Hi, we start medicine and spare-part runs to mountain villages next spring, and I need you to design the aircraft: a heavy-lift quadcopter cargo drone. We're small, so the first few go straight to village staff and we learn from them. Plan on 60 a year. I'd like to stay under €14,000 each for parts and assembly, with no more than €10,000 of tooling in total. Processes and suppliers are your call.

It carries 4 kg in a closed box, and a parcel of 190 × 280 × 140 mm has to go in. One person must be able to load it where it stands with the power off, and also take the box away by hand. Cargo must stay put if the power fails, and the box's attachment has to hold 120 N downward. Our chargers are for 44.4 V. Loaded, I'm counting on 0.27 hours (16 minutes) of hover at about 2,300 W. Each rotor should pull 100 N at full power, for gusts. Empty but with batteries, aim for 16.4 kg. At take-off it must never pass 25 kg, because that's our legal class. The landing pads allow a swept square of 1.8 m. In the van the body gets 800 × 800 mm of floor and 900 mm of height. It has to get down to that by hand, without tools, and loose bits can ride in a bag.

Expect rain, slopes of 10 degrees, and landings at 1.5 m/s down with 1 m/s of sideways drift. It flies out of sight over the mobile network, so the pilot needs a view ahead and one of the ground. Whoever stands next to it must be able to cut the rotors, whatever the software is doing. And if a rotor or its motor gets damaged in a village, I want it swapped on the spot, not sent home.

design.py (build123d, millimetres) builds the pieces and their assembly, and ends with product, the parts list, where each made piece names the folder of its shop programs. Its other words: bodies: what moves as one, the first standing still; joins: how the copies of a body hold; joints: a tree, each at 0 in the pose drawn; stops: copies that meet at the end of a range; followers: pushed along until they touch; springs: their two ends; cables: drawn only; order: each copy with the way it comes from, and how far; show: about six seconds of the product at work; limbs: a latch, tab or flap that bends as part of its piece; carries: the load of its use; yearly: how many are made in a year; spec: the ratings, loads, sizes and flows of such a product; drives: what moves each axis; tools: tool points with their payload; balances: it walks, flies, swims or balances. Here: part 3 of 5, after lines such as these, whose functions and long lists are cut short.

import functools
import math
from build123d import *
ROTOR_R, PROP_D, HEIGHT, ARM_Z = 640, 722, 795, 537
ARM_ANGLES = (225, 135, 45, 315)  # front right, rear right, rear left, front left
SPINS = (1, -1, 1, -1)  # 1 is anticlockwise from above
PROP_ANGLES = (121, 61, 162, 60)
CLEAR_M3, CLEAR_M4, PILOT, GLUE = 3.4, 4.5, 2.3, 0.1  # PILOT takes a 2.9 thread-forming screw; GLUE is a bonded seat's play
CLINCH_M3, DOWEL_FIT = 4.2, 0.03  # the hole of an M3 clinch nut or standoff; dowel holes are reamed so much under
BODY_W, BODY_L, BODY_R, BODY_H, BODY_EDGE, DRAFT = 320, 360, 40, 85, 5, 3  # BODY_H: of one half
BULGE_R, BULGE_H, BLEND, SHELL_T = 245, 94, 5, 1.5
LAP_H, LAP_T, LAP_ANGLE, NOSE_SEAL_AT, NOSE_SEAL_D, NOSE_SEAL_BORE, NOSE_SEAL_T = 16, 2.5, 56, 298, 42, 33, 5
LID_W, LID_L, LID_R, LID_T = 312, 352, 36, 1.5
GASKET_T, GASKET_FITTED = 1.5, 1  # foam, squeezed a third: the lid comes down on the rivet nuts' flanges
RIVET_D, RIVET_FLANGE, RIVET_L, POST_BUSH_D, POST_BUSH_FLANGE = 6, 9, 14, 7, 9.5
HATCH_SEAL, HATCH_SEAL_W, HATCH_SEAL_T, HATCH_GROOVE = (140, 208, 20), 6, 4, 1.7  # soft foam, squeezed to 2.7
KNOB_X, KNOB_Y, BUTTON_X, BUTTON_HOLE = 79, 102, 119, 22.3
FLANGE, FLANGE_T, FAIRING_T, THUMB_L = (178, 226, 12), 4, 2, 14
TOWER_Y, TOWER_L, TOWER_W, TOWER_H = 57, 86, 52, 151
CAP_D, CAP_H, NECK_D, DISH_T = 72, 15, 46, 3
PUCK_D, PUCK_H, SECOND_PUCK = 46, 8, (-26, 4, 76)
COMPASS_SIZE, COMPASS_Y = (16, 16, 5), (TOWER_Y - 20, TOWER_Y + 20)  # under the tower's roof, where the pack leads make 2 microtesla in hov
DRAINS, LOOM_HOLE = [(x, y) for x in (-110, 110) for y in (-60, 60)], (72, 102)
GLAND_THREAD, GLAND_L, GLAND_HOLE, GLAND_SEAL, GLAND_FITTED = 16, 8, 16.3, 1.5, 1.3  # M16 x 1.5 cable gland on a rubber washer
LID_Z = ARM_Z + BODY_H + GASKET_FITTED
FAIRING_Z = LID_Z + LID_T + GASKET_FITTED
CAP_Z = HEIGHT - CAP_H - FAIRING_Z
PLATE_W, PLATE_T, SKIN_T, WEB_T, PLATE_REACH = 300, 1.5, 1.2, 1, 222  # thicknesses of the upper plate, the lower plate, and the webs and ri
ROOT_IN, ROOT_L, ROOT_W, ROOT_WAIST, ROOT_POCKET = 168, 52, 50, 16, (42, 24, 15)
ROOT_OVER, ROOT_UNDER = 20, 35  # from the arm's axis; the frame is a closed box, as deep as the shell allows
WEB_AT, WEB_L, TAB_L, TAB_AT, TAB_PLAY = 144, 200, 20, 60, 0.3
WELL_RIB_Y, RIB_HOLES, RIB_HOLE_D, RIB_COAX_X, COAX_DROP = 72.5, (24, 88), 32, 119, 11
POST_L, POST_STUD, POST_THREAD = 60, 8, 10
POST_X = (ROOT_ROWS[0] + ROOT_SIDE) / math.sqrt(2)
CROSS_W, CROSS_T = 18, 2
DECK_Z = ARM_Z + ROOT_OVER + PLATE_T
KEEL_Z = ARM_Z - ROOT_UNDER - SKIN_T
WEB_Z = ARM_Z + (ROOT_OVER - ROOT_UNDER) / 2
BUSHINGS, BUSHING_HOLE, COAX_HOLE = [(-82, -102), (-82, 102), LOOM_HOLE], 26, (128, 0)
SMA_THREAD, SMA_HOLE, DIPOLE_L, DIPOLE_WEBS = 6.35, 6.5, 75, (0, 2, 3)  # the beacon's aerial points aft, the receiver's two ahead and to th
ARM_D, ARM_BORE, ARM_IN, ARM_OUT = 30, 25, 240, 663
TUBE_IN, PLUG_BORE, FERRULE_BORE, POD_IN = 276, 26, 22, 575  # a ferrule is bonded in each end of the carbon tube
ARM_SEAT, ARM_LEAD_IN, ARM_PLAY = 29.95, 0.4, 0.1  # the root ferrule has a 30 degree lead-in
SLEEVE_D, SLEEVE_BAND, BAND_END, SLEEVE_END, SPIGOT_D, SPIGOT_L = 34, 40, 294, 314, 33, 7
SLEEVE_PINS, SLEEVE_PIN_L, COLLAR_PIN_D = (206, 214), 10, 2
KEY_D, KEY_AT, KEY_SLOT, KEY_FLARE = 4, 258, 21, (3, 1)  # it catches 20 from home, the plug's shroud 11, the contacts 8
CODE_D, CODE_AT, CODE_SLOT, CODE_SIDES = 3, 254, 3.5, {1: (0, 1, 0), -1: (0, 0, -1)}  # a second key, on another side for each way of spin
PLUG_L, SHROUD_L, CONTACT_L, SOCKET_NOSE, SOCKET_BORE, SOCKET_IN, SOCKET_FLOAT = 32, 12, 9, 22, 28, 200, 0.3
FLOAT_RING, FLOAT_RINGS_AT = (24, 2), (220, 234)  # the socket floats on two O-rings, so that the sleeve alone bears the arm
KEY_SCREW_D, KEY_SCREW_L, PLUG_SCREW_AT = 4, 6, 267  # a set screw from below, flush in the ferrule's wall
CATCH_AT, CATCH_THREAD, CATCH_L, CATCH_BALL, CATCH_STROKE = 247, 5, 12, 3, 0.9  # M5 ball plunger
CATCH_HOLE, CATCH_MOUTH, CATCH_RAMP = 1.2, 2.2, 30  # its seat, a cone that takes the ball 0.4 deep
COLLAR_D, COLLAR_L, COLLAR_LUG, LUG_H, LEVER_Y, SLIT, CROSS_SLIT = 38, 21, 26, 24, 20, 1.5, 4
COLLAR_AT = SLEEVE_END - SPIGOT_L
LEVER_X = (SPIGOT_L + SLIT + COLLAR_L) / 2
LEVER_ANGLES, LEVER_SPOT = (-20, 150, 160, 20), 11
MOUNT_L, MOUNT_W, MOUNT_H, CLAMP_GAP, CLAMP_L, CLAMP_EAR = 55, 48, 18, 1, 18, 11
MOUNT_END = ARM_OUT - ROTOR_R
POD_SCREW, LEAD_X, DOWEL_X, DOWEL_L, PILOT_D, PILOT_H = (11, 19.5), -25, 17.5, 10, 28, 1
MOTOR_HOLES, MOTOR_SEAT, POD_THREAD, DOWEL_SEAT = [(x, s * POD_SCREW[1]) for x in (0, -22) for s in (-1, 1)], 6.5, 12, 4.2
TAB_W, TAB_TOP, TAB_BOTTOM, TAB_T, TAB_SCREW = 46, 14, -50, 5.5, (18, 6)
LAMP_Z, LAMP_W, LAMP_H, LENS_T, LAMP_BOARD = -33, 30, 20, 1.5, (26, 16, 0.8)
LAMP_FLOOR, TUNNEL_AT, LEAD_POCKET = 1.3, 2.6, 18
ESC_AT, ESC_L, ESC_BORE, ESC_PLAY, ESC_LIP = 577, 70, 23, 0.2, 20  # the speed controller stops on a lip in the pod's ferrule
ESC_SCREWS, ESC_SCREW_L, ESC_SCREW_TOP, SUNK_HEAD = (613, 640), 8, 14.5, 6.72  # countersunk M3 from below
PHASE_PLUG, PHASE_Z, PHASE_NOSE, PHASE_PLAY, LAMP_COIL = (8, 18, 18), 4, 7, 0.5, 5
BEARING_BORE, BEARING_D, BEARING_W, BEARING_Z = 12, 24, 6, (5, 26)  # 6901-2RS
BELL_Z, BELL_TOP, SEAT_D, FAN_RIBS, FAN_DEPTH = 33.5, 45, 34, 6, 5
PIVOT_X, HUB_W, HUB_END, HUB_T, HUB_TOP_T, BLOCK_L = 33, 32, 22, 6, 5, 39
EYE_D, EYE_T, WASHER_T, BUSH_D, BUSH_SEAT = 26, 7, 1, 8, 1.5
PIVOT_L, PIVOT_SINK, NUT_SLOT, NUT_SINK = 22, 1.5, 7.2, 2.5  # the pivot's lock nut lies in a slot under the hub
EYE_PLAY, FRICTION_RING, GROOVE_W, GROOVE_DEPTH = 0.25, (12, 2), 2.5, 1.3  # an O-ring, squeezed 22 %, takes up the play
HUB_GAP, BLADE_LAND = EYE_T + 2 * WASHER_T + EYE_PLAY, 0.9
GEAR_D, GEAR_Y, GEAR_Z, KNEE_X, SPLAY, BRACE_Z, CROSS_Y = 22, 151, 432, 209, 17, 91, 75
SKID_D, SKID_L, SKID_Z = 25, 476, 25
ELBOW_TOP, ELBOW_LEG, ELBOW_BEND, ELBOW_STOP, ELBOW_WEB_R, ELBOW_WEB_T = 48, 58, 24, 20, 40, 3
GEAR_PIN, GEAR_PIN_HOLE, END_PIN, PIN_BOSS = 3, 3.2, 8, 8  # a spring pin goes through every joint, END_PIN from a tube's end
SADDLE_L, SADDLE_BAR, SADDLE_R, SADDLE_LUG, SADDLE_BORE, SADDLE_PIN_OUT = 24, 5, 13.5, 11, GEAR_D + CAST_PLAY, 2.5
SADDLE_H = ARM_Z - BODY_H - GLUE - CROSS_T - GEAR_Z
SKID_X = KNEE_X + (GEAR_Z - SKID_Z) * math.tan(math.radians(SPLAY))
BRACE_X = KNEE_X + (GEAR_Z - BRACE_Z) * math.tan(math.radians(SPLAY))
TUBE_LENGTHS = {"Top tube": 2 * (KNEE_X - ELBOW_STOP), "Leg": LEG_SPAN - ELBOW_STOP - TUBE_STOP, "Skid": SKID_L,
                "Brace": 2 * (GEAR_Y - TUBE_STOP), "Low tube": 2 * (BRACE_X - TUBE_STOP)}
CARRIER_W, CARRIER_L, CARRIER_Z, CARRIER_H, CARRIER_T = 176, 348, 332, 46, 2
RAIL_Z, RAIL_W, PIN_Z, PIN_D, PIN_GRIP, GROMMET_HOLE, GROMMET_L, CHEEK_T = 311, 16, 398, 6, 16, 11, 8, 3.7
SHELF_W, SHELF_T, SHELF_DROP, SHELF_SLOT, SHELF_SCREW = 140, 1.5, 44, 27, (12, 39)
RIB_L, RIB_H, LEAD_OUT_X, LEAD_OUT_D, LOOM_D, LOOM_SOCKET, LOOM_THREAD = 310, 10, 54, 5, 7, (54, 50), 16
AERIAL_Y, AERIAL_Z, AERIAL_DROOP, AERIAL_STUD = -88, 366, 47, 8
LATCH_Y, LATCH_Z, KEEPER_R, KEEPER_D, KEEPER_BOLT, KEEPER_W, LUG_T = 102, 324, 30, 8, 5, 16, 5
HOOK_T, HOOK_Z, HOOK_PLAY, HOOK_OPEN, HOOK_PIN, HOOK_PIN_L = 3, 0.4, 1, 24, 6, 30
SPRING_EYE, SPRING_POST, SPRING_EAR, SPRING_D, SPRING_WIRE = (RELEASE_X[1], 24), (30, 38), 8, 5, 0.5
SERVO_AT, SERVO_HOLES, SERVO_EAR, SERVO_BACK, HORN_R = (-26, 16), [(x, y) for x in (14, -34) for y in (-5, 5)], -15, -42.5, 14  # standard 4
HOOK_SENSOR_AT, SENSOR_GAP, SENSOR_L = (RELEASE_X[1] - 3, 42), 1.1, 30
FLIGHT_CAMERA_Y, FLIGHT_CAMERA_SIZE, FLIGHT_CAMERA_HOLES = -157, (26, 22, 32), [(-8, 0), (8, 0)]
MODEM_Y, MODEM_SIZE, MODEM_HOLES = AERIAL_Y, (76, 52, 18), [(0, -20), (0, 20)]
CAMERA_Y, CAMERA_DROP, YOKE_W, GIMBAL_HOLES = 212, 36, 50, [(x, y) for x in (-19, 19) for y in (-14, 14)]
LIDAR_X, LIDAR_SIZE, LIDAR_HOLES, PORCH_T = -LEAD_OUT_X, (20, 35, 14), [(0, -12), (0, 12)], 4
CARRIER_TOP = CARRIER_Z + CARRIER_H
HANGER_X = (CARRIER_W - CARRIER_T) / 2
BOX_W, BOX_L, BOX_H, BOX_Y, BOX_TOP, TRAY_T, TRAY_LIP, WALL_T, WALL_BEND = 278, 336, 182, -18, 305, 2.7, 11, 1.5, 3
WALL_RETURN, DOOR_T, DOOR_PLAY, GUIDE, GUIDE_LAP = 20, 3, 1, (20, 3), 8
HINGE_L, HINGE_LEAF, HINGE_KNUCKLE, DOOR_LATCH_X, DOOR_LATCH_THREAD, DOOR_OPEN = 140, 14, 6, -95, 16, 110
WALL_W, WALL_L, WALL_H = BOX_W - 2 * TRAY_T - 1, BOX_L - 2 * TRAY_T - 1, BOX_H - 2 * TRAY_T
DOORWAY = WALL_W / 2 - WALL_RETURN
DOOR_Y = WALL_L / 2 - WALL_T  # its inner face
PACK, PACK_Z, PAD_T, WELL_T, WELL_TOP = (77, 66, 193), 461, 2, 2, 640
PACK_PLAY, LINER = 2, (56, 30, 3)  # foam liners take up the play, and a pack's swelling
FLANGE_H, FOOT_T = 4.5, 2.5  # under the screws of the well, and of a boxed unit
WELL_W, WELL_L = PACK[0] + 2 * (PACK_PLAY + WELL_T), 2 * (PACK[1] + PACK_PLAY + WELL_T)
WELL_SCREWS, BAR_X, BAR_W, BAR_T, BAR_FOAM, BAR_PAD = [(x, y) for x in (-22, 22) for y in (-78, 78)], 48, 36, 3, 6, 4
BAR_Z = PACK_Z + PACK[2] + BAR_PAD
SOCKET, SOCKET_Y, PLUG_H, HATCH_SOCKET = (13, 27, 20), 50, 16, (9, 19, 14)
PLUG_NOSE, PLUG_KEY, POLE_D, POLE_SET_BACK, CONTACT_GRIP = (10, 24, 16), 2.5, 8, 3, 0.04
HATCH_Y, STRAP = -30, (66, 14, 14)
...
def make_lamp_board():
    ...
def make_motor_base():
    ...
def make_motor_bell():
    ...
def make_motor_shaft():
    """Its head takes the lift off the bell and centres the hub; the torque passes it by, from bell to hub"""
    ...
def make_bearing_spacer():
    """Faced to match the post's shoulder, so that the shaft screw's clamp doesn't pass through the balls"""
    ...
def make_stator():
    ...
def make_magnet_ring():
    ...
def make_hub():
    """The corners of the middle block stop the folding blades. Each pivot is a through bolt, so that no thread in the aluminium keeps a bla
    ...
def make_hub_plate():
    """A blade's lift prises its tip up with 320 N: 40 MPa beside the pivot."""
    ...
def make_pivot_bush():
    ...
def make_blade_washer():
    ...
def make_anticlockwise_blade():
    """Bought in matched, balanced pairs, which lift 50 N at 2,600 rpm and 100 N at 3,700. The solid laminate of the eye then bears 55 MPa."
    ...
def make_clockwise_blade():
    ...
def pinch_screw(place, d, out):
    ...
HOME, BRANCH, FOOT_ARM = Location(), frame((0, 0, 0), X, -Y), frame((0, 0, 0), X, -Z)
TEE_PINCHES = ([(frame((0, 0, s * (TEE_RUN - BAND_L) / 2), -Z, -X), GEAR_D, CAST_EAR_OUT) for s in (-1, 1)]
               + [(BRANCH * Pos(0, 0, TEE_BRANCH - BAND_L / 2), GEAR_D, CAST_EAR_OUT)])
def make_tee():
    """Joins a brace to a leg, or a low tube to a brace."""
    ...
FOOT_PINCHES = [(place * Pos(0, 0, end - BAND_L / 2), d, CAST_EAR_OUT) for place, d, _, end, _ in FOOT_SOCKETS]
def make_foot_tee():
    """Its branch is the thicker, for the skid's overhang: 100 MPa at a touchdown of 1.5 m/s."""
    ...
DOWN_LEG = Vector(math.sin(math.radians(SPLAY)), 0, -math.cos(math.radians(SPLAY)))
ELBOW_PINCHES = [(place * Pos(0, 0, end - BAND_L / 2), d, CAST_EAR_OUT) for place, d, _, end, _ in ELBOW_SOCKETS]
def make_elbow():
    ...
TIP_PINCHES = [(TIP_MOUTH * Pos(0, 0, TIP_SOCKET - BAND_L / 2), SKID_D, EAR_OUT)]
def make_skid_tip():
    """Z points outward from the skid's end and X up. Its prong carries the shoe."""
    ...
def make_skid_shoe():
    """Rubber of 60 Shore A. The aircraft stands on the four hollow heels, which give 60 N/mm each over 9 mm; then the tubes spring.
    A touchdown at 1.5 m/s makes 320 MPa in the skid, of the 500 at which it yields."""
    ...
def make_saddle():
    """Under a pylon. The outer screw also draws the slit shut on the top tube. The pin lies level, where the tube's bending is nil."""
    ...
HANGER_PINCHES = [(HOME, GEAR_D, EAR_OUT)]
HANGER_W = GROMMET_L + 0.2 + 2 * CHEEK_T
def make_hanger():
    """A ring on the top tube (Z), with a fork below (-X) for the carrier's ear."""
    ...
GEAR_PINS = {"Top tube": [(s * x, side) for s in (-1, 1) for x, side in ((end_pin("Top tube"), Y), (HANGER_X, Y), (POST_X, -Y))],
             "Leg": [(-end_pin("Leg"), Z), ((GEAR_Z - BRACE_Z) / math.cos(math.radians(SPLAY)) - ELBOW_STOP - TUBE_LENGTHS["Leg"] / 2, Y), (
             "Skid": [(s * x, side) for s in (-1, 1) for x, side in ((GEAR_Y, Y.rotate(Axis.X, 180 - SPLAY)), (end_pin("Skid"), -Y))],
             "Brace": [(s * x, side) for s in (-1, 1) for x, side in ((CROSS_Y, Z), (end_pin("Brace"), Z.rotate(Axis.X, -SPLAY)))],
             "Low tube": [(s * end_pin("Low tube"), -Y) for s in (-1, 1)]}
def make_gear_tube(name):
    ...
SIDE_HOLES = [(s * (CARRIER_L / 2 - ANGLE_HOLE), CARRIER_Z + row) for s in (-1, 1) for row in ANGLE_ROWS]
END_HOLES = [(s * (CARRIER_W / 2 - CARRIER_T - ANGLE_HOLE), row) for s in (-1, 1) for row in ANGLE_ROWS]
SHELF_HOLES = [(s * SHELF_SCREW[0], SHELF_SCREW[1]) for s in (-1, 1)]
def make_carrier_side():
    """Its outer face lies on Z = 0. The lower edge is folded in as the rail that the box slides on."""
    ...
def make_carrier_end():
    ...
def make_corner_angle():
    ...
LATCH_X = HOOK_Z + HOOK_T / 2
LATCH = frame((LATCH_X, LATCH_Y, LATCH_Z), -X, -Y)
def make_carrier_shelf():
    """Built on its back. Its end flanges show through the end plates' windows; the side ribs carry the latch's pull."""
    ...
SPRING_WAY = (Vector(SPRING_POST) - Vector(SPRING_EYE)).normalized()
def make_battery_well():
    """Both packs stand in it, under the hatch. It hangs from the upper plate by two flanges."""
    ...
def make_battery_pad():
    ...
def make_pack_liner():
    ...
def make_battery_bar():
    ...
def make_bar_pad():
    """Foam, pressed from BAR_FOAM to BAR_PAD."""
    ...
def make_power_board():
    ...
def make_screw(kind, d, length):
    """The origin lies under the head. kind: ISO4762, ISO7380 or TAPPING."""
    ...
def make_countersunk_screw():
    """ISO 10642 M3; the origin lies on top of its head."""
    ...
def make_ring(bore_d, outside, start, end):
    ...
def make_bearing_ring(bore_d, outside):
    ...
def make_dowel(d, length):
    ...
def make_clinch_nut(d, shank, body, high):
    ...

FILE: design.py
def make_panel_nut(d, flats, high):
    with BuildPart() as nut:
        with BuildSketch():
            RegularPolygon(flats / 2, 6, major_radius=False)
            Circle(d / 2, mode=Mode.SUBTRACT)
        extrude(amount=high)
    return nut.part


def make_lock_nut(d):
    flats, hexagon, high = {4: (7, 3.2, 5), 5: (8, 4.7, 6.2)}[d]
    with BuildPart() as nut:
        add(make_panel_nut(d, flats, hexagon))
        add(make_ring(d, flats - 0.5, hexagon, high))
    return nut.part


def make_post():
    with BuildPart() as post:
        with BuildSketch():
            RegularPolygon(3.5, 6, major_radius=False)
        extrude(amount=POST_L)
        Cylinder(2, POST_STUD, align=HIGH)
        bore([(0, 0)], 4, POST_L - POST_THREAD, POST_L)
    return post.part


RIVET_THREAD = (-LID_T - 1.2, -RIVET_L + 1.5)


def make_rivet_nut():
    """As set, with its flange on Z = 0. Its end is closed."""
    r, (first, last) = RIVET_D / 2, RIVET_THREAD
    return turned([(2.3, GASKET_FITTED), (RIVET_FLANGE / 2, GASKET_FITTED), (RIVET_FLANGE / 2, 0), (r, 0), (r, -LID_T), (r + 1, -LID_T), (r + 1, first), (r, first),
                   (r, -RIVET_L), (0, -RIVET_L), (0, last), (2, last), (2, first), (2.3, first)])


def make_o_ring(bore_d, cord):
    with BuildPart() as ring:
        Torus((bore_d + cord) / 2, cord / 2)
    return ring.part


CATCH_FACE, CATCH_CENTRE = ARM_SEAT / 2 + 0.2, CATCH_APEX + CATCH_BALL / 2 / math.cos(math.radians(CATCH_RAMP))  # from the arm's axis


def make_catch_body():
    with BuildPart() as body:
        add(make_dowel(CATCH_THREAD, CATCH_L))
        bore([(0, 0)], CATCH_BALL + 0.05, 0, CATCH_BALL + 0.1)
        with Locations((0, 0, CATCH_L)):
            Box(0.8, CATCH_THREAD, 1.2, align=HIGH, mode=Mode.SUBTRACT)
    return body.part


def make_catch_ball():
    with BuildPart() as ball:
        Sphere(CATCH_BALL / 2)
    return ball.part


def make_grommet(bore_d, panel):
    r, half, groove = GROMMET_HOLE / 2, GROMMET_L / 2, panel / 2
    side = [(r, -half), (r + 1.2, -half + 1.5), (r + 1.2, -groove), (r, -groove)]
    return turned([(bore_d / 2, -half), *side, *[(u, -v) for u, v in side[::-1]], (bore_d / 2, half)])


def make_gland():
    """It seals the loom into the belly and takes its pull."""
    with BuildPart() as gland:
        add(make_panel_nut(LOOM_D, 19, 3.5))
        add(make_ring(LOOM_D, GLAND_THREAD, -GLAND_L, 5.5))
        add(turned([(LOOM_D / 2, 5.5), (10, 5.5), (10, 17), (7, 22), (LOOM_D / 2, 22)]))
    return gland.part


def make_cable_bushing():
    r = BUSHING_HOLE / 2
    return turned([(r - 2, -PLATE_T - 2), (r + 1, -PLATE_T - 2), (r + 1.5, -PLATE_T), (r, -PLATE_T), (r, 0), (r + 2, 0), (r + 2, 2), (r - 2, 2)])


def make_thumb_screw():
    with BuildPart() as knob:
        add(turned([(0, -THUMB_L), (2, -THUMB_L), (2, 0), (4.5, 0), (4.5, 4), (7.5, 5), (7.5, 9.5), (6, 11), (0, 11)]))
        with PolarLocations(9, 5), Locations((0, 0, 4)):
            Cylinder(3.5, 8, align=LOW, mode=Mode.SUBTRACT)
    return knob.part


def make_clamp_lever():
    with BuildPart() as lever:
        add(turned([(0, -20), (2, -20), (2, 0), (5, 0), (5, 6), (4.5, 7), (4.5, 19), (3, 21), (0, 21)]))
        with BuildSketch(Plane.XZ) as handle:
            Polygon((0, 13), (8, 19), (21, 20), (21, 25), (6, 25), (0, 20), align=None)
            fillet(handle.vertices().filter_by(lambda v: v.X > 1), 2)
        extrude(amount=2.8, both=True)
    return lever.part


def make_stop_switch():
    return turned([(0, -40), (10.5, -40), (10.5, -14), (11, -14), (11, 0), (14.5, 0), (14.5, 5), (7.05, 5), (7.05, -12), (0, -12)])


def make_stop_knob():
    return turned([(0, -9), (7, -9), (7, 9), (15, 9), (15, 3.2), (17, 3.2), (17, 6), (16, 7), (15.5, 15), (14, 17), (0, 17)])


def make_unit(size, holes=(), ports=(), edge=2, grooves=0, feet=()):
    """A boxed unit standing on Z = 0, with M3 threads in its underside or feet for screws from above, its plugs, and cooling grooves."""
    with BuildPart() as unit:
        with BuildSketch():
            RectangleRounded(size[0], size[1], edge)
        extrude(amount=size[2])
        chamfer(unit.edges().group_by(Axis.Z)[-1], edge / 3)
        if holes:
            bore(holes, 3, 0, 7)
        if grooves:
            with Locations((0, 0, size[2])), GridLocations(4.5, 0, grooves, 1):
                Box(2.5, size[1], 5, mode=Mode.SUBTRACT)
        if ports:
            with Locations(*ports):
                Box(7, 7, 6)
        if feet:
            bore(feet, CLEAR_M3, 0, FOOT_T)
            bore(feet, 6.5, FOOT_T, size[2])
    return unit.part


def make_flight_controller():
    with BuildPart() as unit:
        add(make_unit(PILOT_SIZE, ports=PILOT_PORTS.values(), feet=PILOT_HOLES))
        with Locations((0, 0, PILOT_SIZE[2])):
            add(make_unit((38, 38, 15)))  # the heated block of three inertial units
    return unit.part


def make_damper():
    """Four of them carry the flight controller at 22 Hz and the gimbal at 18, well under the rotors' 41 Hz and up, and the frame's lowest mode."""
    return turned([(1.5, 0), (5, 0), (5, 1.5), (3.5, DAMPER_H / 2), (5, DAMPER_H - 1.5), (5, DAMPER_H), (1.5, DAMPER_H), (1.5, DAMPER_H + 5), (0, DAMPER_H + 5), (0, 5), (1.5, 5)])


def make_battery_pack():
    with BuildPart() as pack:
        add(make_unit(PACK, edge=4))
        with BuildSketch(Plane.XZ), Locations((0, PACK[2])):  # its lifting strap
            Ellipse(STRAP[0] / 2, STRAP[2])
            Ellipse(STRAP[0] / 2 - 2, STRAP[2] - 1.5, mode=Mode.SUBTRACT)
        extrude(amount=STRAP[1] / 2, both=True)
    return pack.part


def make_satellite_receiver():
    return turned([(0, 0), (PUCK_D / 2, 0), (PUCK_D / 2, PUCK_H - 2), (PUCK_D / 2 - 3, PUCK_H), (0, PUCK_H)])


POLES_AT = [(0, -6), (0, 6)]


def plug_nose(play=0):
    """Its two cut corners lie at the plus pole, so that it goes in one way only."""
    with BuildSketch() as nose:
        Rectangle(PLUG_NOSE[0] + 2 * play, PLUG_NOSE[1] + 2 * play)
        chamfer(nose.vertices().group_by(Axis.Y)[-1], PLUG_KEY)
    return nose.sketch


def make_power_socket():
    """The airframe's half has the pins, below the rim of its shroud."""
    floor = -PLUG_NOSE[2] - 0.5
    with BuildPart() as socket_body:
        Box(*SOCKET, align=HIGH)
        extrude(plug_nose(0.1), amount=floor, mode=Mode.SUBTRACT)
        with Locations((0, 0, floor - 1)), Locations(*POLES_AT):
            add(make_dowel(POLE_D + CONTACT_GRIP, 1 - floor - POLE_SET_BACK))
    return socket_body.part


def make_power_plug():
    """The pack's half: each live contact is a sleeve, set back in a bore of its own in the insulating nose. It has 19 of finger room at its ends."""
    with BuildPart() as plug:
        add(make_unit((SOCKET[0], SOCKET[1], PLUG_H)))
        extrude(plug_nose(), amount=-PLUG_NOSE[2])
        bore(POLES_AT, POLE_D, -PLUG_NOSE[2], -1)
        bore(POLES_AT, POLE_D + 0.4, -PLUG_NOSE[2], POLE_SET_BACK - PLUG_NOSE[2])
    return plug.part


def make_main_terminal():
    """Soldered into the bare board, with its other parts."""
    return turned([(2.5, -BOARD[2]), (TERMINAL_PIN / 2, -BOARD[2]), (TERMINAL_PIN / 2, 0), (TERMINAL_D / 2, 0), (TERMINAL_D / 2, TERMINAL_H), (2.5, TERMINAL_H)])


def make_cable_lug():
    """Crimped on a socket's lead at the bench, and screwed to the board from above once the well is in."""
    with BuildPart() as lug:
        with BuildSketch(), Locations((0, LUG_REACH / 2)):
            SlotCenterToCenter(LUG_REACH, LUG_PALM[0], rotation=90)
        extrude(amount=LUG_PALM[1])
        with Locations((0, LUG_REACH)):
            Cylinder(LUG_BARREL[0] / 2, LUG_BARREL[1], align=LOW)
        bore([(0, 0)], 5.3, 0, LUG_PALM[1])
    return lug.part


HATCH_NOSE = (HATCH_SOCKET[0] - 2, HATCH_SOCKET[1] - 2, 8)


def make_hatch_socket():
    with BuildPart() as socket_body:
        Box(*HATCH_SOCKET, align=HIGH)
        Box(*HATCH_NOSE, align=HIGH, mode=Mode.SUBTRACT)
    return socket_body.part


def make_hatch_plug():
    with BuildPart() as plug:
        add(make_unit(HATCH_SOCKET, edge=1))
        Box(HATCH_NOSE[0] + CONTACT_GRIP, *HATCH_NOSE[1:], align=HIGH)
    return plug.part


LOOM_TAIL, LOOM_OUTLET = 9, (28, 0, 26)


def make_loom_socket():
    r = LOOM_THREAD / 2
    return turned([(0, -LOOM_TAIL), (r, -LOOM_TAIL), (r, 0), (10, 0), (10, 3), (7.5, 3), (7.5, 13), (6, 13), (6, 5), (0, 5)])


def make_loom_plug():
    with BuildPart() as plug:
        add(turned([(0, 6), (6, 6), (6, 13), (7.5, 13), (7.5, 31), (5.5, 33), (0, 33)]))
        with Locations(frame((0, 0, LOOM_OUTLET[2]), X)):
            Cone(6, 4.5, LOOM_OUTLET[0], align=LOW)
    return plug.part


ARM_POLES = [(0, -7, 4), (0, 7, 4), (-7, 0, 6)]  # plus, minus and the signal insert: x, y, diameter
PLUG_D = PLUG_BORE - 0.3
KEY_SCREW_TOP = ARM_SEAT / 2 - 0.15  # from the arm's axis

KEY_SCREW_TIP = KEY_SCREW_TOP - KEY_SCREW_L
SOCKET_END = ARM_IN + SHROUD_L - 1


def make_arm_plug():
    """Like the socket, it lies along Z at its distance from the centre. Its shroud centres the socket before the contacts meet."""
    with BuildPart() as plug:
        r, floor = SOCKET_NOSE / 2 + 0.1, ARM_IN + SHROUD_L
        add(turned([(0, floor), (r, floor), (r, ARM_IN + 0.8), (r + 0.8, ARM_IN), (PLUG_D / 2, ARM_IN), (PLUG_D / 2, ARM_IN + PLUG_L), (0, ARM_IN + PLUG_L)]))
        for x, y, d in ARM_POLES:
            with Locations((x, y, floor - CONTACT_L)):
                add(make_dowel(d - 0.1, CONTACT_L + 1))
        bore([radial(PLUG_SCREW_AT, -Z)], KEY_SCREW_D, KEY_SCREW_TIP, ARM_D)
    return plug.part


def make_arm_socket():
    """The sleeve's two dowels end loosely in it."""
    r, nose = SOCKET_BORE / 2 - 2 * SOCKET_FLOAT, SOCKET_NOSE / 2
    with BuildPart() as socket_body:
        add(turned([(0, SOCKET_IN), (r, SOCKET_IN), (r, ARM_IN - 0.5), (nose, ARM_IN - 0.5), (nose, SOCKET_END - 1.2), (nose - 1.2, SOCKET_END), (0, SOCKET_END)]))
        for x in FLOAT_RINGS_AT:
            add(make_ring(FLOAT_RING[0] + 0.7, ARM_D, x - 1.4, x + 1.4), mode=Mode.SUBTRACT)
        for x, y, d in ARM_POLES:
            bore([(x, y)], d, SOCKET_END - CONTACT_L - 1, SOCKET_END)
        bore([radial(x, Z) for x in SLEEVE_PINS], KEY_D + 2 * SOCKET_FLOAT, ROOT_OVER - SLEEVE_PIN_L - 0.5, ARM_D)
    return socket_body.part


def phase_nose(play=0):
    with BuildSketch() as nose:
        Rectangle(PHASE_PLUG[0] - 2 + 2 * play, PHASE_PLUG[1] - 4 + 2 * play)
        chamfer(nose.vertices().group_by(Axis.X)[-1], 2)  # it goes in one way only
    return nose.sketch


ESC_R, ESC_THREAD = (ESC_BORE - ESC_PLAY) / 2, 5.6


def make_speed_controller():
    """Along X, at its distance from the centre. The motor's socket faces up, and the lamp's outward."""
    end, socket_at = ESC_AT + ESC_L, Pos(ROTOR_R + LEAD_X, 0, PHASE_Z)
    with BuildPart() as controller:
        with Locations(ALONG):
            add(turned([(0, ESC_AT), (ESC_R - 0.5, ESC_AT), (ESC_R, ESC_AT + 0.5), (ESC_R, end - 0.5), (ESC_R - 0.5, end), (0, end)]))
        with Locations(socket_at):
            Box(PHASE_PLUG[0] + 2 * PHASE_PLAY, ESC_BORE, ESC_R, align=LOW, mode=Mode.SUBTRACT)
        extrude(socket_at * phase_nose(0.1), amount=-PHASE_NOSE - 0.5, mode=Mode.SUBTRACT)
        with Locations((end, 0, LAMP_COIL)):
            Box(6, 6, 4)
        bore([(x, 0) for x in ESC_SCREWS], 3, -ESC_R, ESC_THREAD - ESC_R)
    return controller.part


def make_phase_plug():
    """On the stator's three leads, and potted in the base with silicone. It enters the controller as the motor is set down, and the pod's screws keep it in."""
    with BuildPart() as plug:
        extrude(phase_slot(0, 0), amount=PHASE_PLUG[2])
        extrude(phase_nose(), amount=-PHASE_NOSE)
    return plug.part


def make_set_screw():
    with BuildPart() as screw:
        add(turned([(0, -KEY_SCREW_L), (KEY_SCREW_D / 2 - 0.45, -KEY_SCREW_L), (KEY_SCREW_D / 2, 0.45 - KEY_SCREW_L), (KEY_SCREW_D / 2, 0), (0, 0)]))
        with BuildSketch():
            RegularPolygon(1, 6, major_radius=False)
        extrude(amount=-2, mode=Mode.SUBTRACT)
    return screw.part


def make_spring_pin(length):
    with BuildPart() as pin, Locations((0, 0, -length / 2)):
        add(make_dowel(GEAR_PIN, length))
        Cylinder(GEAR_PIN / 2 - 0.6, length, align=LOW, mode=Mode.SUBTRACT)
    return pin.part


def make_dipole():
    """It stands out from a shear web into the plastic shell's bulge, clear of the plates and the lid."""
    r = SMA_THREAD / 2
    return turned([(0, -AERIAL_STUD), (r, -AERIAL_STUD), (r, 0), (5, 0), (5, 12), (4, 14), (4, DIPOLE_L - 2), (2.5, DIPOLE_L), (0, DIPOLE_L)])


def make_locking_pin():
    tip = -PIN_GRIP - 6
    with BuildPart() as pin:
        add(turned([(0, tip), (2.4, tip), (2.97, tip + 1), (2.97, 0), (6, 0), (6, 2), (4, 4), (4, 9), (7, 11), (7, 13), (2.5, 13), (2.5, 16), (0, 16)]))
        with Locations((-2.4, 0, -PIN_GRIP - 1), (2.4, 0, -PIN_GRIP - 1)):
            Sphere(1.2)
    return pin.part


def make_aerial():
    """Z points out of the panel and X down."""
    with BuildPart() as aerial:
        add(turned([(0, -AERIAL_STUD), (SMA_THREAD / 2, -AERIAL_STUD), (SMA_THREAD / 2, 0), (6, 0), (6, 8), (5, 9), (5, 30), (0, 30)]))
        with Locations(Pos(0, 0, 30) * Rot(0, AERIAL_DROOP, 0)):
            Sphere(7)
            add(turned([(0, 0), (6, 0), (6, 8), (8, 12), (8, 42), (7, 43), (7, 127), (5, 130), (0, 130)]))
    return aerial.part


def make_servo_case():
    with BuildPart() as case:
        with Locations((-10, 0, SERVO_BACK)):
            Box(40, 20, 38, align=LOW)
        with Locations((-10, 0, SERVO_EAR)):
            Box(55, 18, 2.5, align=LOW)
        bore(SERVO_HOLES, CLEAR_M3, SERVO_EAR, SERVO_EAR + 2.5)
        bore([(0, 0)], 6.05, -14, -4.5)
    return case.part


def make_servo_horn():
    with BuildPart() as horn:
        with BuildSketch(), Locations((-HORN_R / 2, 0)):
            SlotCenterToCenter(HORN_R, 9)
        extrude(amount=-4)
        Cylinder(3, 14, align=HIGH)
        bore([(-HORN_R, 0)], 3, -4, 0)
    return horn.part


def make_hook_pin():
    """ISO 7379 shoulder screw; the origin lies under its head."""
    r, end = HOOK_PIN / 2 - 0.02, -HOOK_PIN_L - 9.5
    with BuildPart() as pin:
        add(turned([(0, end), (KEEPER_BOLT / 2, end), (KEEPER_BOLT / 2, -HOOK_PIN_L), (r, -HOOK_PIN_L), (r, 0), (5, 0), (5, 4.5), (0, 4.5)]))
        with BuildSketch(Plane.XY.offset(4.5)):
            RegularPolygon(1.5, 6, major_radius=False)
        extrude(amount=-2.5, mode=Mode.SUBTRACT)
    return pin.part


def make_latch_sensor():
    return turned([(0, -SENSOR_L), (4, -SENSOR_L), (4, 0), (0, 0)])


def make_hinge_leaf(fixed):
    """About its pin, Z. The leaves are cranked, to lie on the wall and on the door."""
    r = HINGE_KNUCKLE / 2
    with BuildPart() as leaf:
        with Locations((1 if fixed else -1, -r - 1.5, 0)):
            Box(HINGE_LEAF, 2 + (DOOR_T - WALL_T) * fixed, HINGE_L, align=(Align.MIN if fixed else Align.MAX, Align.MAX, Align.CENTER))
        with BuildSketch(*[Plane.XY.offset(z * HINGE_L / 3) for z in ((-1, 1) if fixed else (0,))]):
            Circle(r)
            Rectangle(r, r + 2, align=(Align.MIN if fixed else Align.MAX, Align.MAX))
        extrude(amount=HINGE_L / 6 - 0.2, both=True)
        Cylinder(1.5 if fixed else 1.6, HINGE_L - 1, mode=Mode.ADD if fixed else Mode.SUBTRACT)
    return leaf.part


CAM_SEAT, CAM_T, CAM_SQUARE = 10.1, 2, 4.5


def make_door_latch():
    r = DOOR_LATCH_THREAD / 2
    return turned([(4.05, -10), (r, -10), (r, 0), (11, 0), (10, 3), (4.05, 3)])


def make_door_wing():
    """Its shaft ends in a square for the cam."""
    with BuildPart() as wing:
        add(turned([(0, -CAM_SEAT), (4, -CAM_SEAT), (4, 3.1), (7, 3.1), (7, 6), (0, 6)]))
        with Locations((0, 0, 6)):
            Box(24, 4, 10, align=LOW)
        with Locations((0, 0, -CAM_SEAT)):
            Box(CAM_SQUARE, CAM_SQUARE, CAM_T - 0.3, align=HIGH)
        bore([(0, 0)], 3, -CAM_SEAT - CAM_T, -3)
    return wing.part


def make_door_cam():
    """It turns behind the door's stop strip."""
    grip, back = -DOOR_T - GUIDE[1], -CAM_SEAT - CAM_T
    with BuildPart() as cam:
        with BuildSketch(Plane.XZ):
            Polygon((-7, back), (15, back), (19, grip - CAM_T), (26, grip - CAM_T), (26, grip), (17.5, grip), (13.5, -CAM_SEAT), (-7, -CAM_SEAT), align=None)
        extrude(amount=6, both=True)
        Box(CAM_SQUARE + 0.1, CAM_SQUARE + 0.1, -back, align=HIGH, mode=Mode.SUBTRACT)
    return cam.part


def make_flight_camera():
    """It hangs under the shelf with its lens in the front slot, and gives the remote pilot the view ahead; the gimbal watches the ground"""
    face, nose = FLIGHT_CAMERA_SIZE[1] / 2, CARRIER_L / 2 + FLIGHT_CAMERA_Y - 0.2
    with BuildPart() as camera:
        add(make_unit(FLIGHT_CAMERA_SIZE, FLIGHT_CAMERA_HOLES, [FLIGHT_CAMERA_PORT]))
        with Locations(frame((0, 0, SHELF_SLOT - SHELF_T), Y)):
            add(turned([(0, face - 1), (6, face - 1), (6, face + 1), (1.7, nose - 2), (1.7, nose), (0, nose)]))
    return camera.part


def make_gimbal_yoke():
    with BuildPart() as yoke:
        with Locations((0, 0, CAMERA_DROP)):
            Box(YOKE_W, 40, 7, align=HIGH)
        for s in (-1, 1):
            with BuildSketch(Plane.YZ.offset(s * (YOKE_W / 2 - 3.5))):
                Circle(13)
                Rectangle(16, CAMERA_DROP - 7, align=(Align.CENTER, Align.MIN))
            extrude(amount=3.5, both=True)
        bore([ALONG], 8.05, -22, 22)
        bore(GIMBAL_HOLES, 3, CAMERA_DROP - 6, CAMERA_DROP)
    return yoke.part


def make_gimbal_camera():
    with BuildPart() as camera:
        Box(35.8, 34, 32)
        fillet(camera.edges().filter_by(Axis.X), 8)
        Cylinder(4, 43.8, rotation=(0, 90, 0))
        with Locations(frame((0, 17, 0), Y)):
            add(turned([(0, -1), (11, -1), (11, 7), (9, 7), (9, 5), (0, 6)]))
    return camera.part


def make_rangefinder():
    with BuildPart() as unit:
        add(make_unit(LIDAR_SIZE, LIDAR_HOLES))
        bore([(0, -7), (0, 7)], 10, LIDAR_SIZE[2] - 2, LIDAR_SIZE[2])
    return unit.part


# ================================================================ Places
ARMS = [Pos(0, 0, ARM_Z) * Rot(0, 0, angle) for angle in ARM_ANGLES]
PODS = [arm * Pos(ROTOR_R, 0, 0) for arm in ARMS]
MOTORS = [pod * Pos(0, 0, MOUNT_H) for pod in PODS]
ROTORS = [Pos(motor.position) * Rot(0, 0, angle) for motor, angle in zip(MOTORS, PROP_ANGLES)]
HUBS = [rotor * Pos(0, 0, BELL_TOP) for rotor in ROTORS]
EYES = [hub * Rot(0, 0, half) * Pos(PIVOT_X, 0, HUB_T + EYE_PLAY + WASHER_T) for hub in HUBS for half in (0, 180)]
TABS = [pod * frame((MOUNT_END, 0, 0), X, Y) for pod in PODS]
LEVERS = [arm * Pos(COLLAR_AT + LEVER_X, LEVER_Y, LUG_H / 2) * Rot(0, 0, angle) for arm, angle in zip(ARMS, LEVER_ANGLES)]
CATCHES = [arm * frame((CATCH_AT, 0, 0), -Y) for arm in ARMS]
KEY_Z = PLUG_BORE / 2 + 0.1
TURNS = [Rot(0, 0, 0), Rot(0, 0, 180)]
CODES = [arm * frame((CODE_AT, 0, 0), CODE_SIDES[spin]) for arm, spin in zip(ARMS, SPINS)]
WEBS = [Rot(0, 0, 90 * k) * frame((0, WEB_AT + WEB_T / 2, WEB_Z), -Y, X) for k in range(4)]
WELL_RIBS = [frame((0, s * WELL_RIB_Y + WEB_T / 2, WEB_Z), -Y, X) for s in (-1, 1)]
RIB_GROMMETS = [frame((RIB_COAX_X, s * WELL_RIB_Y, DECK_Z - COAX_DROP), Y) for s in (-1, 1)]
TERMINALS = [Pos(BOARD_X + x, y, BOARD_Z + BOARD[2]) * TURNS[y < 0] for x, y in BATTERY_PADS]
DIPOLES = [WEBS[k] * FLIP for k in DIPOLE_WEBS]


def leg_up(sx):
    return Vector(-sx * DOWN_LEG.X, 0, -DOWN_LEG.Z)


ELBOWS = [Pos(sx * KNEE_X, sy * GEAR_Y, GEAR_Z) * TURNS[sx < 0] for sx, sy in CORNERS]
LEGS = [elbow * frame(DOWN_LEG * (ELBOW_STOP + TUBE_LENGTHS["Leg"] / 2), Y, DOWN_LEG) for elbow in ELBOWS]
FEET = [frame((sx * SKID_X, sy * GEAR_Y, SKID_Z), sy * Y, leg_up(sx)) for sx, sy in CORNERS]
TIPS = [frame((sx * SKID_X, sy * SKID_L / 2, SKID_Z), sy * Y, Z) for sx, sy in CORNERS]
TEES = ([frame((sx * BRACE_X, sy * GEAR_Y, BRACE_Z), sy * leg_up(sx), -sy * Y) for sx, sy in CORNERS]
        + [frame((sx * BRACE_X, sy * CROSS_Y, BRACE_Z), sx * Y, -sx * X) for sx, sy in CORNERS])
SADDLES = [spot * Pos(0, 0, GEAR_Z) for spot in PYLON_SPOTS]
HANGERS = [frame((sx * HANGER_X, sy * GEAR_Y, GEAR_Z), -sy * X, Z) for sx, sy in CORNERS]
FITTINGS = {"Clamp screw": {"Elbow": (ELBOWS, ELBOW_PINCHES), "Foot tee": (FEET, FOOT_PINCHES), "Tee": (TEES, TEE_PINCHES)},
            "Pinch screw": {"Skid tip": (TIPS, TIP_PINCHES), "Hanger": (HANGERS, HANGER_PINCHES)}}
PINCHES = {screw: [(f"{name}-{k + 1}", place * pinch_screw(*pinch)) for name, (places, pinches) in fittings.items() for k, place in enumerate(places) for pinch in pinches]
           for screw, fittings in FITTINGS.items()}
GEAR_TUBES = {"Top tube": [Pos(0, s * GEAR_Y, GEAR_Z) * TURNS[s < 0] for s in (-1, 1)], "Leg": LEGS,
              "Skid": [Pos(s * SKID_X, 0, SKID_Z) * Rot(0, 0, s * 90) for s in (-1, 1)], "Brace": [Pos(s * BRACE_X, 0, BRACE_Z) * Rot(0, 0, s * 90) for s in (-1, 1)],
              "Low tube": [Pos(0, s * CROSS_Y, BRACE_Z) * TURNS[s < 0] for s in (-1, 1)]}
# A saddle's pin stops short of the clamp screw
PINS = {pin: [(f"{name}-{k + 1}", place * frame((x, 0, 0), side) * Pos(0, 0, SADDLE_PIN_OUT * (abs(x) == POST_X)))
              for name in names for k, place in enumerate(GEAR_TUBES[name]) for x, side in GEAR_PINS[name]]
        for pin, names in (("Gear pin", ("Top tube", "Leg", "Brace", "Low tube")), ("Skid pin", ("Skid",)))}

SIDES = [turn * frame((-CARRIER_W / 2, 0, 0), X, Y) for turn in TURNS]
ENDS = [turn * frame((0, -CARRIER_L / 2, CARRIER_Z), -Y, X) for turn in TURNS]
ANGLES = [Pos(sx * (CARRIER_W / 2 - CARRIER_T), sy * CARRIER_L / 2, CARRIER_Z) * Rot(0, 0, -90 * k) for k, (sx, sy) in enumerate(CORNERS)]
AERIALS = [frame((s * CARRIER_W / 2, AERIAL_Y, AERIAL_Z), s * X, -Z) for s in (-1, 1)]
MODEM = Pos(0, MODEM_Y, CARRIER_TOP - SHELF_T) * FLIP
PORCH = Pos(0, CAMERA_Y, CARRIER_TOP)
CAMERA = PORCH * Pos(0, 0, -DAMPER_H - CAMERA_DROP)
KEEPER = Pos(0, LATCH_Y - KEEPER_R, LATCH_Z) * ALONG
BOX = Pos(0, BOX_Y, BOX_TOP - BOX_H / 2)
BOX_SIDES = [BOX, BOX * Rot(0, 180, 0)]
SEAM_STRIPS = [side * frame((WALL_W / 2, WALL_L / 2 - WALL_BEND - WALL_T, 0), X, -Y) for side in BOX_SIDES] + [BOX * frame((0, -WALL_L / 2, 0), -Y, X)]
LINERS = [turn * frame((x, y, WELL_TOP - LINER[1] / 2 - 6), inward, Z.cross(inward)) for turn in TURNS for x, y, inward in (
    (WELL_W / 2 - WELL_T, -PACK[1] / 2, -X), (WELL_W / 2 - WELL_T, PACK[1] / 2, -X), (0, WELL_L / 2 - WELL_T, -Y))]
LOOM = frame((*LOOM_SOCKET, CARRIER_TOP), Z, -Y)
GLAND = Pos(*LOOM_HOLE, ARM_Z - BODY_H - GLAND_FITTED) * FLIP
LEAD_OUTS = [frame((s * LEAD_OUT_X, (CARRIER_L - SHELF_T) / 2, CARRIER_TOP - SHELF_SLOT), Y) for s in (-1, 1)]
SERVO_PLACE = LATCH * Pos(*SERVO_AT)
SENSORS = [LATCH * Pos(*HOOK_SENSOR_AT, HOOK_Z - SENSOR_GAP), LATCH * Pos(KEEPER_R, 0, LATCH_X - KEEPER_W / 2 - 2.75 - SENSOR_GAP)]  # the lever's edge, the keeper bolt's head
SPRING = LATCH * frame(Vector(*SPRING_EYE, LATCH_X) + SPRING_WAY * SPRING_EAR / 2, SPRING_WAY)
FLIGHT_CAMERA = Pos(0, FLIGHT_CAMERA_Y, CARRIER_TOP - SHELF_T) * FLIP
DOOR = BOX * frame((0, DOOR_Y, 0), Y, -X)
DOOR_LATCH = DOOR * Pos(-DOOR_LATCH_X, 0, DOOR_T)
HINGE = BOX * Pos(DOORWAY - DOOR_PLAY / 2, DOOR_Y + DOOR_T + HINGE_KNUCKLE / 2 + 3.5, 0)
COMPASSES = [Pos(0, y, FAIRING_Z + TOWER_H - FAIRING_T) * FLIP for y in COMPASS_Y]
BUTTON = Pos(BUTTON_X, 0, LID_Z + LID_T)
SQUEEZE = (GASKET_T - GASKET_FITTED) / 2

if __name__ == "__main__":
    m3x5, m3x6, m3x8, m3x10, m4x10, m4x12 = (make_screw("ISO7380", d, length) for d, length in ((3, 5), (3, 6), (3, 8), (3, 10), (4, 10), (4, 12)))
    clinch_nut = make_clinch_nut(3, CLINCH_M3, 6.3, 1.5)

    def copies(piece, places):
        return [place * piece for place in places]

    def spots(points, z, turn=HOME):
        return [Pos(x, y, z) * turn for x, y in points]

    def on(places, *inner):
        return [place * each for place in places for each in inner]

    assembly = Compound(children=[
        Pos(0, 0, KEEL_Z) * make_lower_plate(),  # Lower plate-1
        Pos(0, 0, DECK_Z - PLATE_T) * make_upper_plate(),  # Upper plate-1
        *copies(make_shear_web(), WEBS),  # Shear web
        *copies(make_well_rib(), WELL_RIBS),  # Well rib
        *copies(make_dipole(), DIPOLES),  # Dipole
        *copies(make_root_block(), on(ARMS, Pos(ROOT_IN + ROOT_L / 2, 0, 0))),  # Root block
        *copies(make_root_sleeve(), on(ARMS, ALONG)),  # Root sleeve
        *copies(make_dowel(KEY_D, 6), on(ARMS, Pos(KEY_AT, 0, KEY_Z))),  # Arm key
        *copies(make_dowel(CODE_D, 6), on(CODES, Pos(0, 0, KEY_Z))),  # Code key
        *copies(make_dowel(KEY_D, SLEEVE_PIN_L), on(ARMS, *[frame((x, 0, ROOT_OVER), -Z) for x in SLEEVE_PINS])),  # Sleeve dowel
        *copies(make_arm_socket(), on(ARMS, ALONG)),  # Arm socket
        *copies(make_o_ring(*FLOAT_RING), on(ARMS, *[Pos(x, 0, 0) * ALONG for x in FLOAT_RINGS_AT])),  # Float ring
        *copies(make_catch_body(), on(CATCHES, Pos(0, 0, CATCH_FACE))),  # Catch body
        *copies(make_catch_ball(), on(CATCHES, Pos(0, 0, CATCH_CENTRE))),  # Catch ball
        *copies(make_nose_seal(), on(ARMS, Pos(NOSE_SEAL_AT, 0, 0) * ALONG)),  # Nose seal
        *copies(make_arm_collar(), on(ARMS, Pos(COLLAR_AT, 0, 0))),  # Arm collar
        *copies(make_dowel(COLLAR_PIN_D, 4), on(ARMS, Pos(COLLAR_AT + SPIGOT_L / 2, 0, -SLEEVE_R - 0.1) * FLIP)),  # Collar dowel
        *copies(make_clamp_lever(), LEVERS),  # Clamp lever
        *copies(m4x10, spots([p for p in ROOT_HOLES if p not in PYLON_HOLES], KEEL_Z, FLIP) + spots([p for p in ROOT_HOLES if p not in LID_POSTS], DECK_Z)),  # Root screw
        *copies(make_post(), spots(LID_POSTS, DECK_Z)),  # Post
        *copies(make_pylon(), on(SADDLES, Pos(0, 0, SADDLE_H + CROSS_T))),  # Pylon
        Pos(0, 0, GEAR_Z + SADDLE_H) * make_cross_brace(),  # Cross brace-1
        *copies(make_water_barrier(), on([Pos(0, 0, DECK_Z)], *TURNS)),  # Water barrier

        Pos(0, 0, ARM_Z) * make_upper_shell(),  # Upper shell-1
        Pos(0, 0, ARM_Z) * FLIP * make_belly_shell(),  # Belly shell-1
        *copies(make_lap_strip(), [Pos(0, 0, ARM_Z) * Rot(0, 0, 90 * k) for k in range(4)]),  # Lap strip
        *copies(make_post_bush(), spots(LID_POSTS, DECK_Z + POST_L)),  # Post bush
        GLAND * make_gland(),  # Gland-1
        GLAND * make_ring(GLAND_THREAD, 20, -GLAND_SEAL, 0),  # Gland seal-1
        GLAND * Pos(0, 0, -GLAND_FITTED - SHELL_T) * FLIP * make_panel_nut(GLAND_THREAD, 22, 5),  # Gland nut-1
        *copies(make_rivet_nut(), spots(LID_NUTS, ARM_Z + BODY_H) + spots(KNOB_HOLES, LID_Z + LID_T)),  # Rivet nut
        Pos(0, 0, ARM_Z + BODY_H - SQUEEZE) * make_lid_gasket(),  # Lid gasket-1
        Pos(0, 0, LID_Z) * make_lid(),  # Lid-1
        *copies(m4x12, spots(LID_HOLES, LID_Z + LID_T)),  # Lid screw
        BUTTON * make_stop_switch(),  # Stop switch-1
        BUTTON * make_stop_knob(),  # Stop knob-1
        BUTTON * Pos(0, 0, -LID_T) * FLIP * make_panel_nut(22, 27, 4),  # Stop nut-1
        Pos(0, 0, LID_Z + LID_T) * make_coaming(),  # Coaming-1
        Pos(0, 0, FAIRING_Z + HATCH_GROOVE - HATCH_SEAL_T) * make_hatch_gasket(),  # Hatch gasket-1
        Pos(0, 0, FAIRING_Z) * make_fairing(),  # Fairing-1
        Pos(0, TOWER_Y, FAIRING_Z + CAP_Z) * make_antenna_cap(),  # Antenna cap-1
        *copies(make_satellite_receiver(), [Pos(0, TOWER_Y, FAIRING_Z + CAP_Z + DISH_T), Pos(0, 0, FAIRING_Z - PUCK_H) * Pos(SECOND_PUCK)]),  # Satellite receiver
        *copies(make_unit(COMPASS_SIZE), COMPASSES),  # Compass
        *copies(make_thumb_screw(), spots(KNOB_HOLES, FAIRING_Z + FLANGE_T) + spots([(-BAR_X, 0), (BAR_X, 0)], BAR_Z + BAR_T)),  # Thumb screw

        HOME * make_battery_well(),  # Battery well-1
        *copies(clinch_nut, spots(DECK_NUTS, DECK_Z - PLATE_T, FLIP)),  # Deck nut
        *copies(m3x8, spots(WELL_SCREWS, DECK_Z + FLANGE_H)),  # Well screw
        Pos(FUSE_X, 0, FUSE_Z) * make_unit(FUSE, FUSE_HOLES),  # Main fuse-1
        *copies(m3x8, spots(shifted(FUSE_HOLES, (FUSE_X, 0)), FUSE_Z - LEDGE_T, FLIP)),  # Fuse screw
        Pos(HATCH_X, HATCH_Y, WELL_TOP) * make_hatch_socket(),  # Hatch socket-1
        Pos(HATCH_X, HATCH_Y, WELL_TOP) * make_hatch_plug(),  # Hatch plug-1
        *copies(make_ring(4, 5, -6, 0), spots([(-BAR_X, 0), (BAR_X, 0)], BAR_Z)),  # Bar insert
        Pos(0, 0, PACK_Z - PAD_T) * make_battery_pad(),  # Battery pad-1
        *copies(make_pack_liner(), LINERS),  # Pack liner

        *copies(make_battery_pack(), spots([(0, s * PACK[1] / 2) for s in (-1, 1)], PACK_Z)),  # Battery pack
        Pos(0, 0, BAR_Z - BAR_FOAM) * make_bar_pad(),  # Bar pad-1
        Pos(0, 0, BAR_Z) * make_battery_bar(),  # Battery bar-1
        *copies(make_power_socket(), spots([(SOCKET_X, -SOCKET_Y), (SOCKET_X, SOCKET_Y)], WELL_TOP)),  # Power socket
        *copies(make_power_plug(), spots([(SOCKET_X, -SOCKET_Y), (SOCKET_X, SOCKET_Y)], WELL_TOP)),  # Power plug
        *copies(make_ring(3, CLINCH_M3, 0, STANDOFF_L), spots(STANDOFFS, DECK_Z - PLATE_T)),  # Standoff
        Pos(BOARD_X, 0, BOARD_Z) * make_power_board(),  # Power board-1
        *copies(m3x6, spots(STANDOFFS, BOARD_Z + BOARD[2])),  # Board screw
        *copies(make_main_terminal(), TERMINALS),  # Main terminal
        *copies(make_cable_lug(), on(TERMINALS, Pos(0, 0, TERMINAL_H))),  # Cable lug
        *copies(make_ring(5.3, 10, 0, 0.5), on(TERMINALS, Pos(0, 0, TERMINAL_H + LUG_PALM[1]))),  # Terminal washer
        *copies(make_screw("ISO7380", 5, 8), on(TERMINALS, Pos(0, 0, TERMINAL_H + LUG_PALM[1] + 0.5))),  # Terminal screw
        *copies(make_cable_bushing(), spots(BUSHINGS, DECK_Z) + spots([LOOM_HOLE], KEEL_Z + SKIN_T)),  # Cable bushing
        *copies(make_grommet(LEAD_OUT_D, PLATE_T), [Pos(*COAX_HOLE, DECK_Z - PLATE_T / 2)] + RIB_GROMMETS),  # Coax grommet
        Pos(*PILOT_AT, DECK_Z + DAMPER_H) * make_flight_controller(),  # Flight controller-1
        *copies(make_damper(), spots(PILOT_FEET, DECK_Z + DAMPER_H, FLIP) + on([PORCH], *spots(GIMBAL_HOLES, 0, FLIP))),  # Damper
        Pos(*COMPUTER_AT, DECK_Z) * make_unit(COMPUTER_SIZE, ports=COMPUTER_PORTS.values(), grooves=12, feet=COMPUTER_HOLES),  # Computer-1
        *copies(make_unit(REGULATOR_SIZE, ports=REGULATOR_PORTS.values(), grooves=5, feet=REGULATOR_HOLES), spots(REGULATORS_AT, DECK_Z)),  # Regulator
        Pos(*RECEIVER_AT, DECK_Z) * make_unit(RECEIVER_SIZE, ports=RECEIVER_PORTS.values()),  # Receiver-1
        Pos(*BEACON_AT, DECK_Z) * make_unit(BEACON_SIZE, ports=BEACON_PORTS.values()),  # Beacon-1
        Pos(*JUNCTION_AT, DECK_Z) * make_unit(JUNCTION_SIZE, ports=JUNCTION_PORTS.values()),  # Loom junction-1
        Pos(*STOP_RADIO_AT, DECK_Z) * make_unit(STOP_RADIO_SIZE, ports=STOP_RADIO_PORTS.values()),  # Stop receiver-1
        *copies(m3x6, spots(PILOT_FEET, DECK_Z + DAMPER_H + FOOT_T) + spots(UNIT_FEET, DECK_Z + FOOT_T)),  # Unit screw

        *copies(make_arm_tube(), ARMS),  # Arm tube
        *copies(make_root_ferrule(), ARMS[::2]),  # Root ferrule
        *copies(make_clockwise_root_ferrule(), ARMS[1::2]),  # Clockwise root ferrule
        *copies(make_pod_ferrule(), ARMS),  # Pod ferrule
        *copies(make_arm_plug(), on(ARMS, ALONG)),  # Arm plug
        *copies(make_set_screw(), on(ARMS, Pos(PLUG_SCREW_AT, 0, -KEY_SCREW_TOP) * FLIP)),  # Key screw
        *copies(make_speed_controller(), on(ARMS, Pos(0, 0, -ESC_PLAY / 2))),  # Speed controller
        *copies(make_countersunk_screw(), on(ARMS, *spots([(x, 0) for x in ESC_SCREWS], -ESC_SCREW_TOP, FLIP))),  # Controller screw
        *copies(make_phase_plug(), on(PODS, Pos(LEAD_X, 0, PHASE_Z))),  # Phase plug
        *copies(make_motor_mount(), PODS),  # Motor mount
        *copies(make_mount_cap(), on(PODS, Pos(-POD_SCREW[0], 0, 0), Pos(POD_SCREW[0], 0, 0))),  # Mount cap
        *copies(make_screw("ISO4762", 4, 20), on(PODS, *spots(POD_HOLES, -CLAMP_EAR, FLIP))),  # Pod screw
        *copies(make_dowel(KEY_D, DOWEL_L), on(PODS, Pos(DOWEL_X, 0, MOUNT_H + DOWEL_SEAT - DOWEL_L))),  # Pod dowel
        *copies(make_lamp_tab(), TABS),  # Lamp tab
        *copies(make_lamp_board(), on(TABS, Pos(0, LAMP_Z, LAMP_FLOOR))),  # Lamp board
        *copies(make_lamp_lens(), on(TABS, Pos(0, LAMP_Z, TAB_T - LENS_T))),  # Lamp lens
        *copies(m3x8, on(TABS, *spots([(-TAB_SCREW[0], TAB_SCREW[1]), TAB_SCREW], TAB_T - 2))),  # Tab screw

        *copies(make_motor_base(), MOTORS),  # Motor base
        *copies(make_screw("ISO4762", 3, 16), on(PODS, *spots(MOTOR_HOLES, MOTOR_SEAT, FLIP))),  # Motor screw
        *copies(make_stator(), MOTORS),  # Stator
        *copies(make_bearing_ring(16.2, BEARING_D), on(MOTORS, *[Pos(0, 0, z) for z in BEARING_Z])),  # Bearing outer ring
        *copies(make_bearing_ring(BEARING_BORE, 15.8), on(MOTORS, *[Pos(0, 0, z) for z in BEARING_Z])),  # Bearing inner ring
        *copies(make_bearing_spacer(), on(ROTORS, Pos(0, 0, BEARING_Z[0] + BEARING_W))),  # Bearing spacer
        *copies(make_motor_shaft(), ROTORS),  # Motor shaft
        *copies(make_motor_bell(), ROTORS),  # Motor bell
        *copies(make_magnet_ring(), ROTORS),  # Magnet ring
        *copies(make_ring(5.3, 15, 0, 1.2), on(ROTORS, Pos(0, 0, BEARING_Z[0] - 1.2))),  # Shaft washer
        *copies(make_screw("ISO7380", 5, 10), on(ROTORS, Pos(0, 0, BEARING_Z[0] - 1.2) * FLIP)),  # Shaft screw

        *copies(make_hub(), HUBS),  # Hub
        *copies(make_screw("ISO4762", 3, 16), on(HUBS, *spots(HUB_HOLES, HUB_T + HUB_GAP - 4))),  # Hub screw
        *copies(make_hub_plate(), on(HUBS, Pos(0, 0, HUB_T + HUB_GAP))),  # Hub plate
        *copies(make_pivot_bush(), on(EYES, Pos(0, 0, -WASHER_T - EYE_PLAY - BUSH_SEAT))),  # Pivot bush
        *copies(make_o_ring(*FRICTION_RING), on(EYES, Pos(0, 0, -WASHER_T - (EYE_PLAY + GROOVE_DEPTH) / 2))),  # Friction ring
        *copies(make_blade_washer(), on(EYES, Pos(0, 0, -WASHER_T), Pos(0, 0, EYE_T))),  # Blade washer
        *copies(make_screw("ISO7380", 4, PIVOT_L), on(EYES, Pos(0, 0, EYE_T + WASHER_T + HUB_TOP_T - PIVOT_SINK))),  # Pivot screw
        *copies(make_lock_nut(4), on(EYES, Pos(0, 0, NUT_SINK - HUB_T - EYE_PLAY - WASHER_T) * FLIP)),  # Pivot nut
        *copies(make_anticlockwise_blade(), [eye for k, eye in enumerate(EYES) if SPINS[k // 2] > 0]),  # Anticlockwise blade
        *copies(make_clockwise_blade(), [eye for k, eye in enumerate(EYES) if SPINS[k // 2] < 0]),  # Clockwise blade

        *copies(make_gear_tube("Top tube"), GEAR_TUBES["Top tube"]),  # Top tube
        *copies(make_gear_tube("Leg"), GEAR_TUBES["Leg"]),  # Leg
        *copies(make_gear_tube("Skid"), GEAR_TUBES["Skid"]),  # Skid
        *copies(make_gear_tube("Brace"), GEAR_TUBES["Brace"]),  # Brace
        *copies(make_gear_tube("Low tube"), GEAR_TUBES["Low tube"]),  # Low tube
        *copies(make_elbow(), ELBOWS),  # Elbow
        *copies(make_foot_tee(), FEET),  # Foot tee
        *copies(make_tee(), TEES),  # Tee
        *copies(make_skid_tip(), TIPS),  # Skid tip
        *copies(make_skid_shoe(), on(TIPS, Plane.ZX.location)),  # Skid shoe
        *copies(make_spring_pin(26), [place for _, place in PINS["Gear pin"]]),  # Gear pin
        *copies(make_spring_pin(30), [place for _, place in PINS["Skid pin"]]),  # Skid pin
        *copies(make_hanger(), HANGERS),  # Hanger
        *copies(make_screw("ISO4762", 3, 12), [place for _, place in PINCHES["Clamp screw"]]),  # Clamp screw
        *copies(make_screw("TAPPING", 2.9, 13), [place for _, place in PINCHES["Pinch screw"]]),  # Pinch screw
        *copies(make_saddle(), SADDLES),  # Saddle
        *copies(make_screw("ISO4762", 4, 65), on(SADDLES, Pos(*SADDLE_HOLES[0], SADDLE_H - SADDLE_BAR) * FLIP)),  # Saddle screw
        *copies(make_screw("ISO4762", 4, 90), on(SADDLES, Pos(*SADDLE_HOLES[1], -SADDLE_LUG) * FLIP)),  # Saddle clamp screw

        *copies(make_carrier_side(), SIDES),  # Carrier side
        *copies(make_carrier_end(), ENDS),  # Carrier end
        *copies(make_corner_angle(), ANGLES),  # Corner angle
        *copies(m3x5, on(SIDES, *spots(SIDE_HOLES, 0, FLIP)) + on(ENDS, *spots(END_HOLES, CARRIER_T)) + on(ENDS[:1], *spots(SHELF_HOLES, CARRIER_T))),  # Carrier screw
        Pos(0, 0, CARRIER_TOP) * Rot(0, 180, 0) * make_carrier_shelf(),  # Carrier shelf-1
        *copies(clinch_nut, on(ENDS, *spots(SHELF_HOLES, -SHELF_T, FLIP))),  # Shelf nut
        *copies(make_grommet(PIN_D, CARRIER_T), [Pos(sx * HANGER_X, sy * GEAR_Y, PIN_Z) * ALONG for sx, sy in CORNERS]),  # Cargo isolator
        *copies(make_grommet(LEAD_OUT_D, SHELF_T), LEAD_OUTS),  # Loom grommet
        LOOM * make_loom_socket(),  # Loom socket-1
        LOOM * Pos(0, 0, -SHELF_T) * FLIP * make_panel_nut(LOOM_THREAD, 19, 3),  # Loom nut-1
        LOOM * make_loom_plug(),  # Loom plug-1
        *copies(make_locking_pin(), [frame((sx * (HANGER_X + HANGER_W / 2), sy * GEAR_Y, PIN_Z), sx * X) for sx, sy in CORNERS]),  # Locking pin
        *copies(make_aerial(), AERIALS),  # Aerial
        *copies(make_panel_nut(SMA_THREAD, 8, 2), on(AERIALS, Pos(0, 0, -CARRIER_T) * FLIP) + on(DIPOLES, Pos(0, 0, -WEB_T) * FLIP)),  # Aerial nut
        MODEM * make_unit(MODEM_SIZE, MODEM_HOLES, MODEM_PORTS.values(), grooves=10),  # Modem-1
        *copies(m3x6, spots(shifted(MODEM_HOLES, (0, MODEM_Y)), CARRIER_TOP)),  # Modem screw
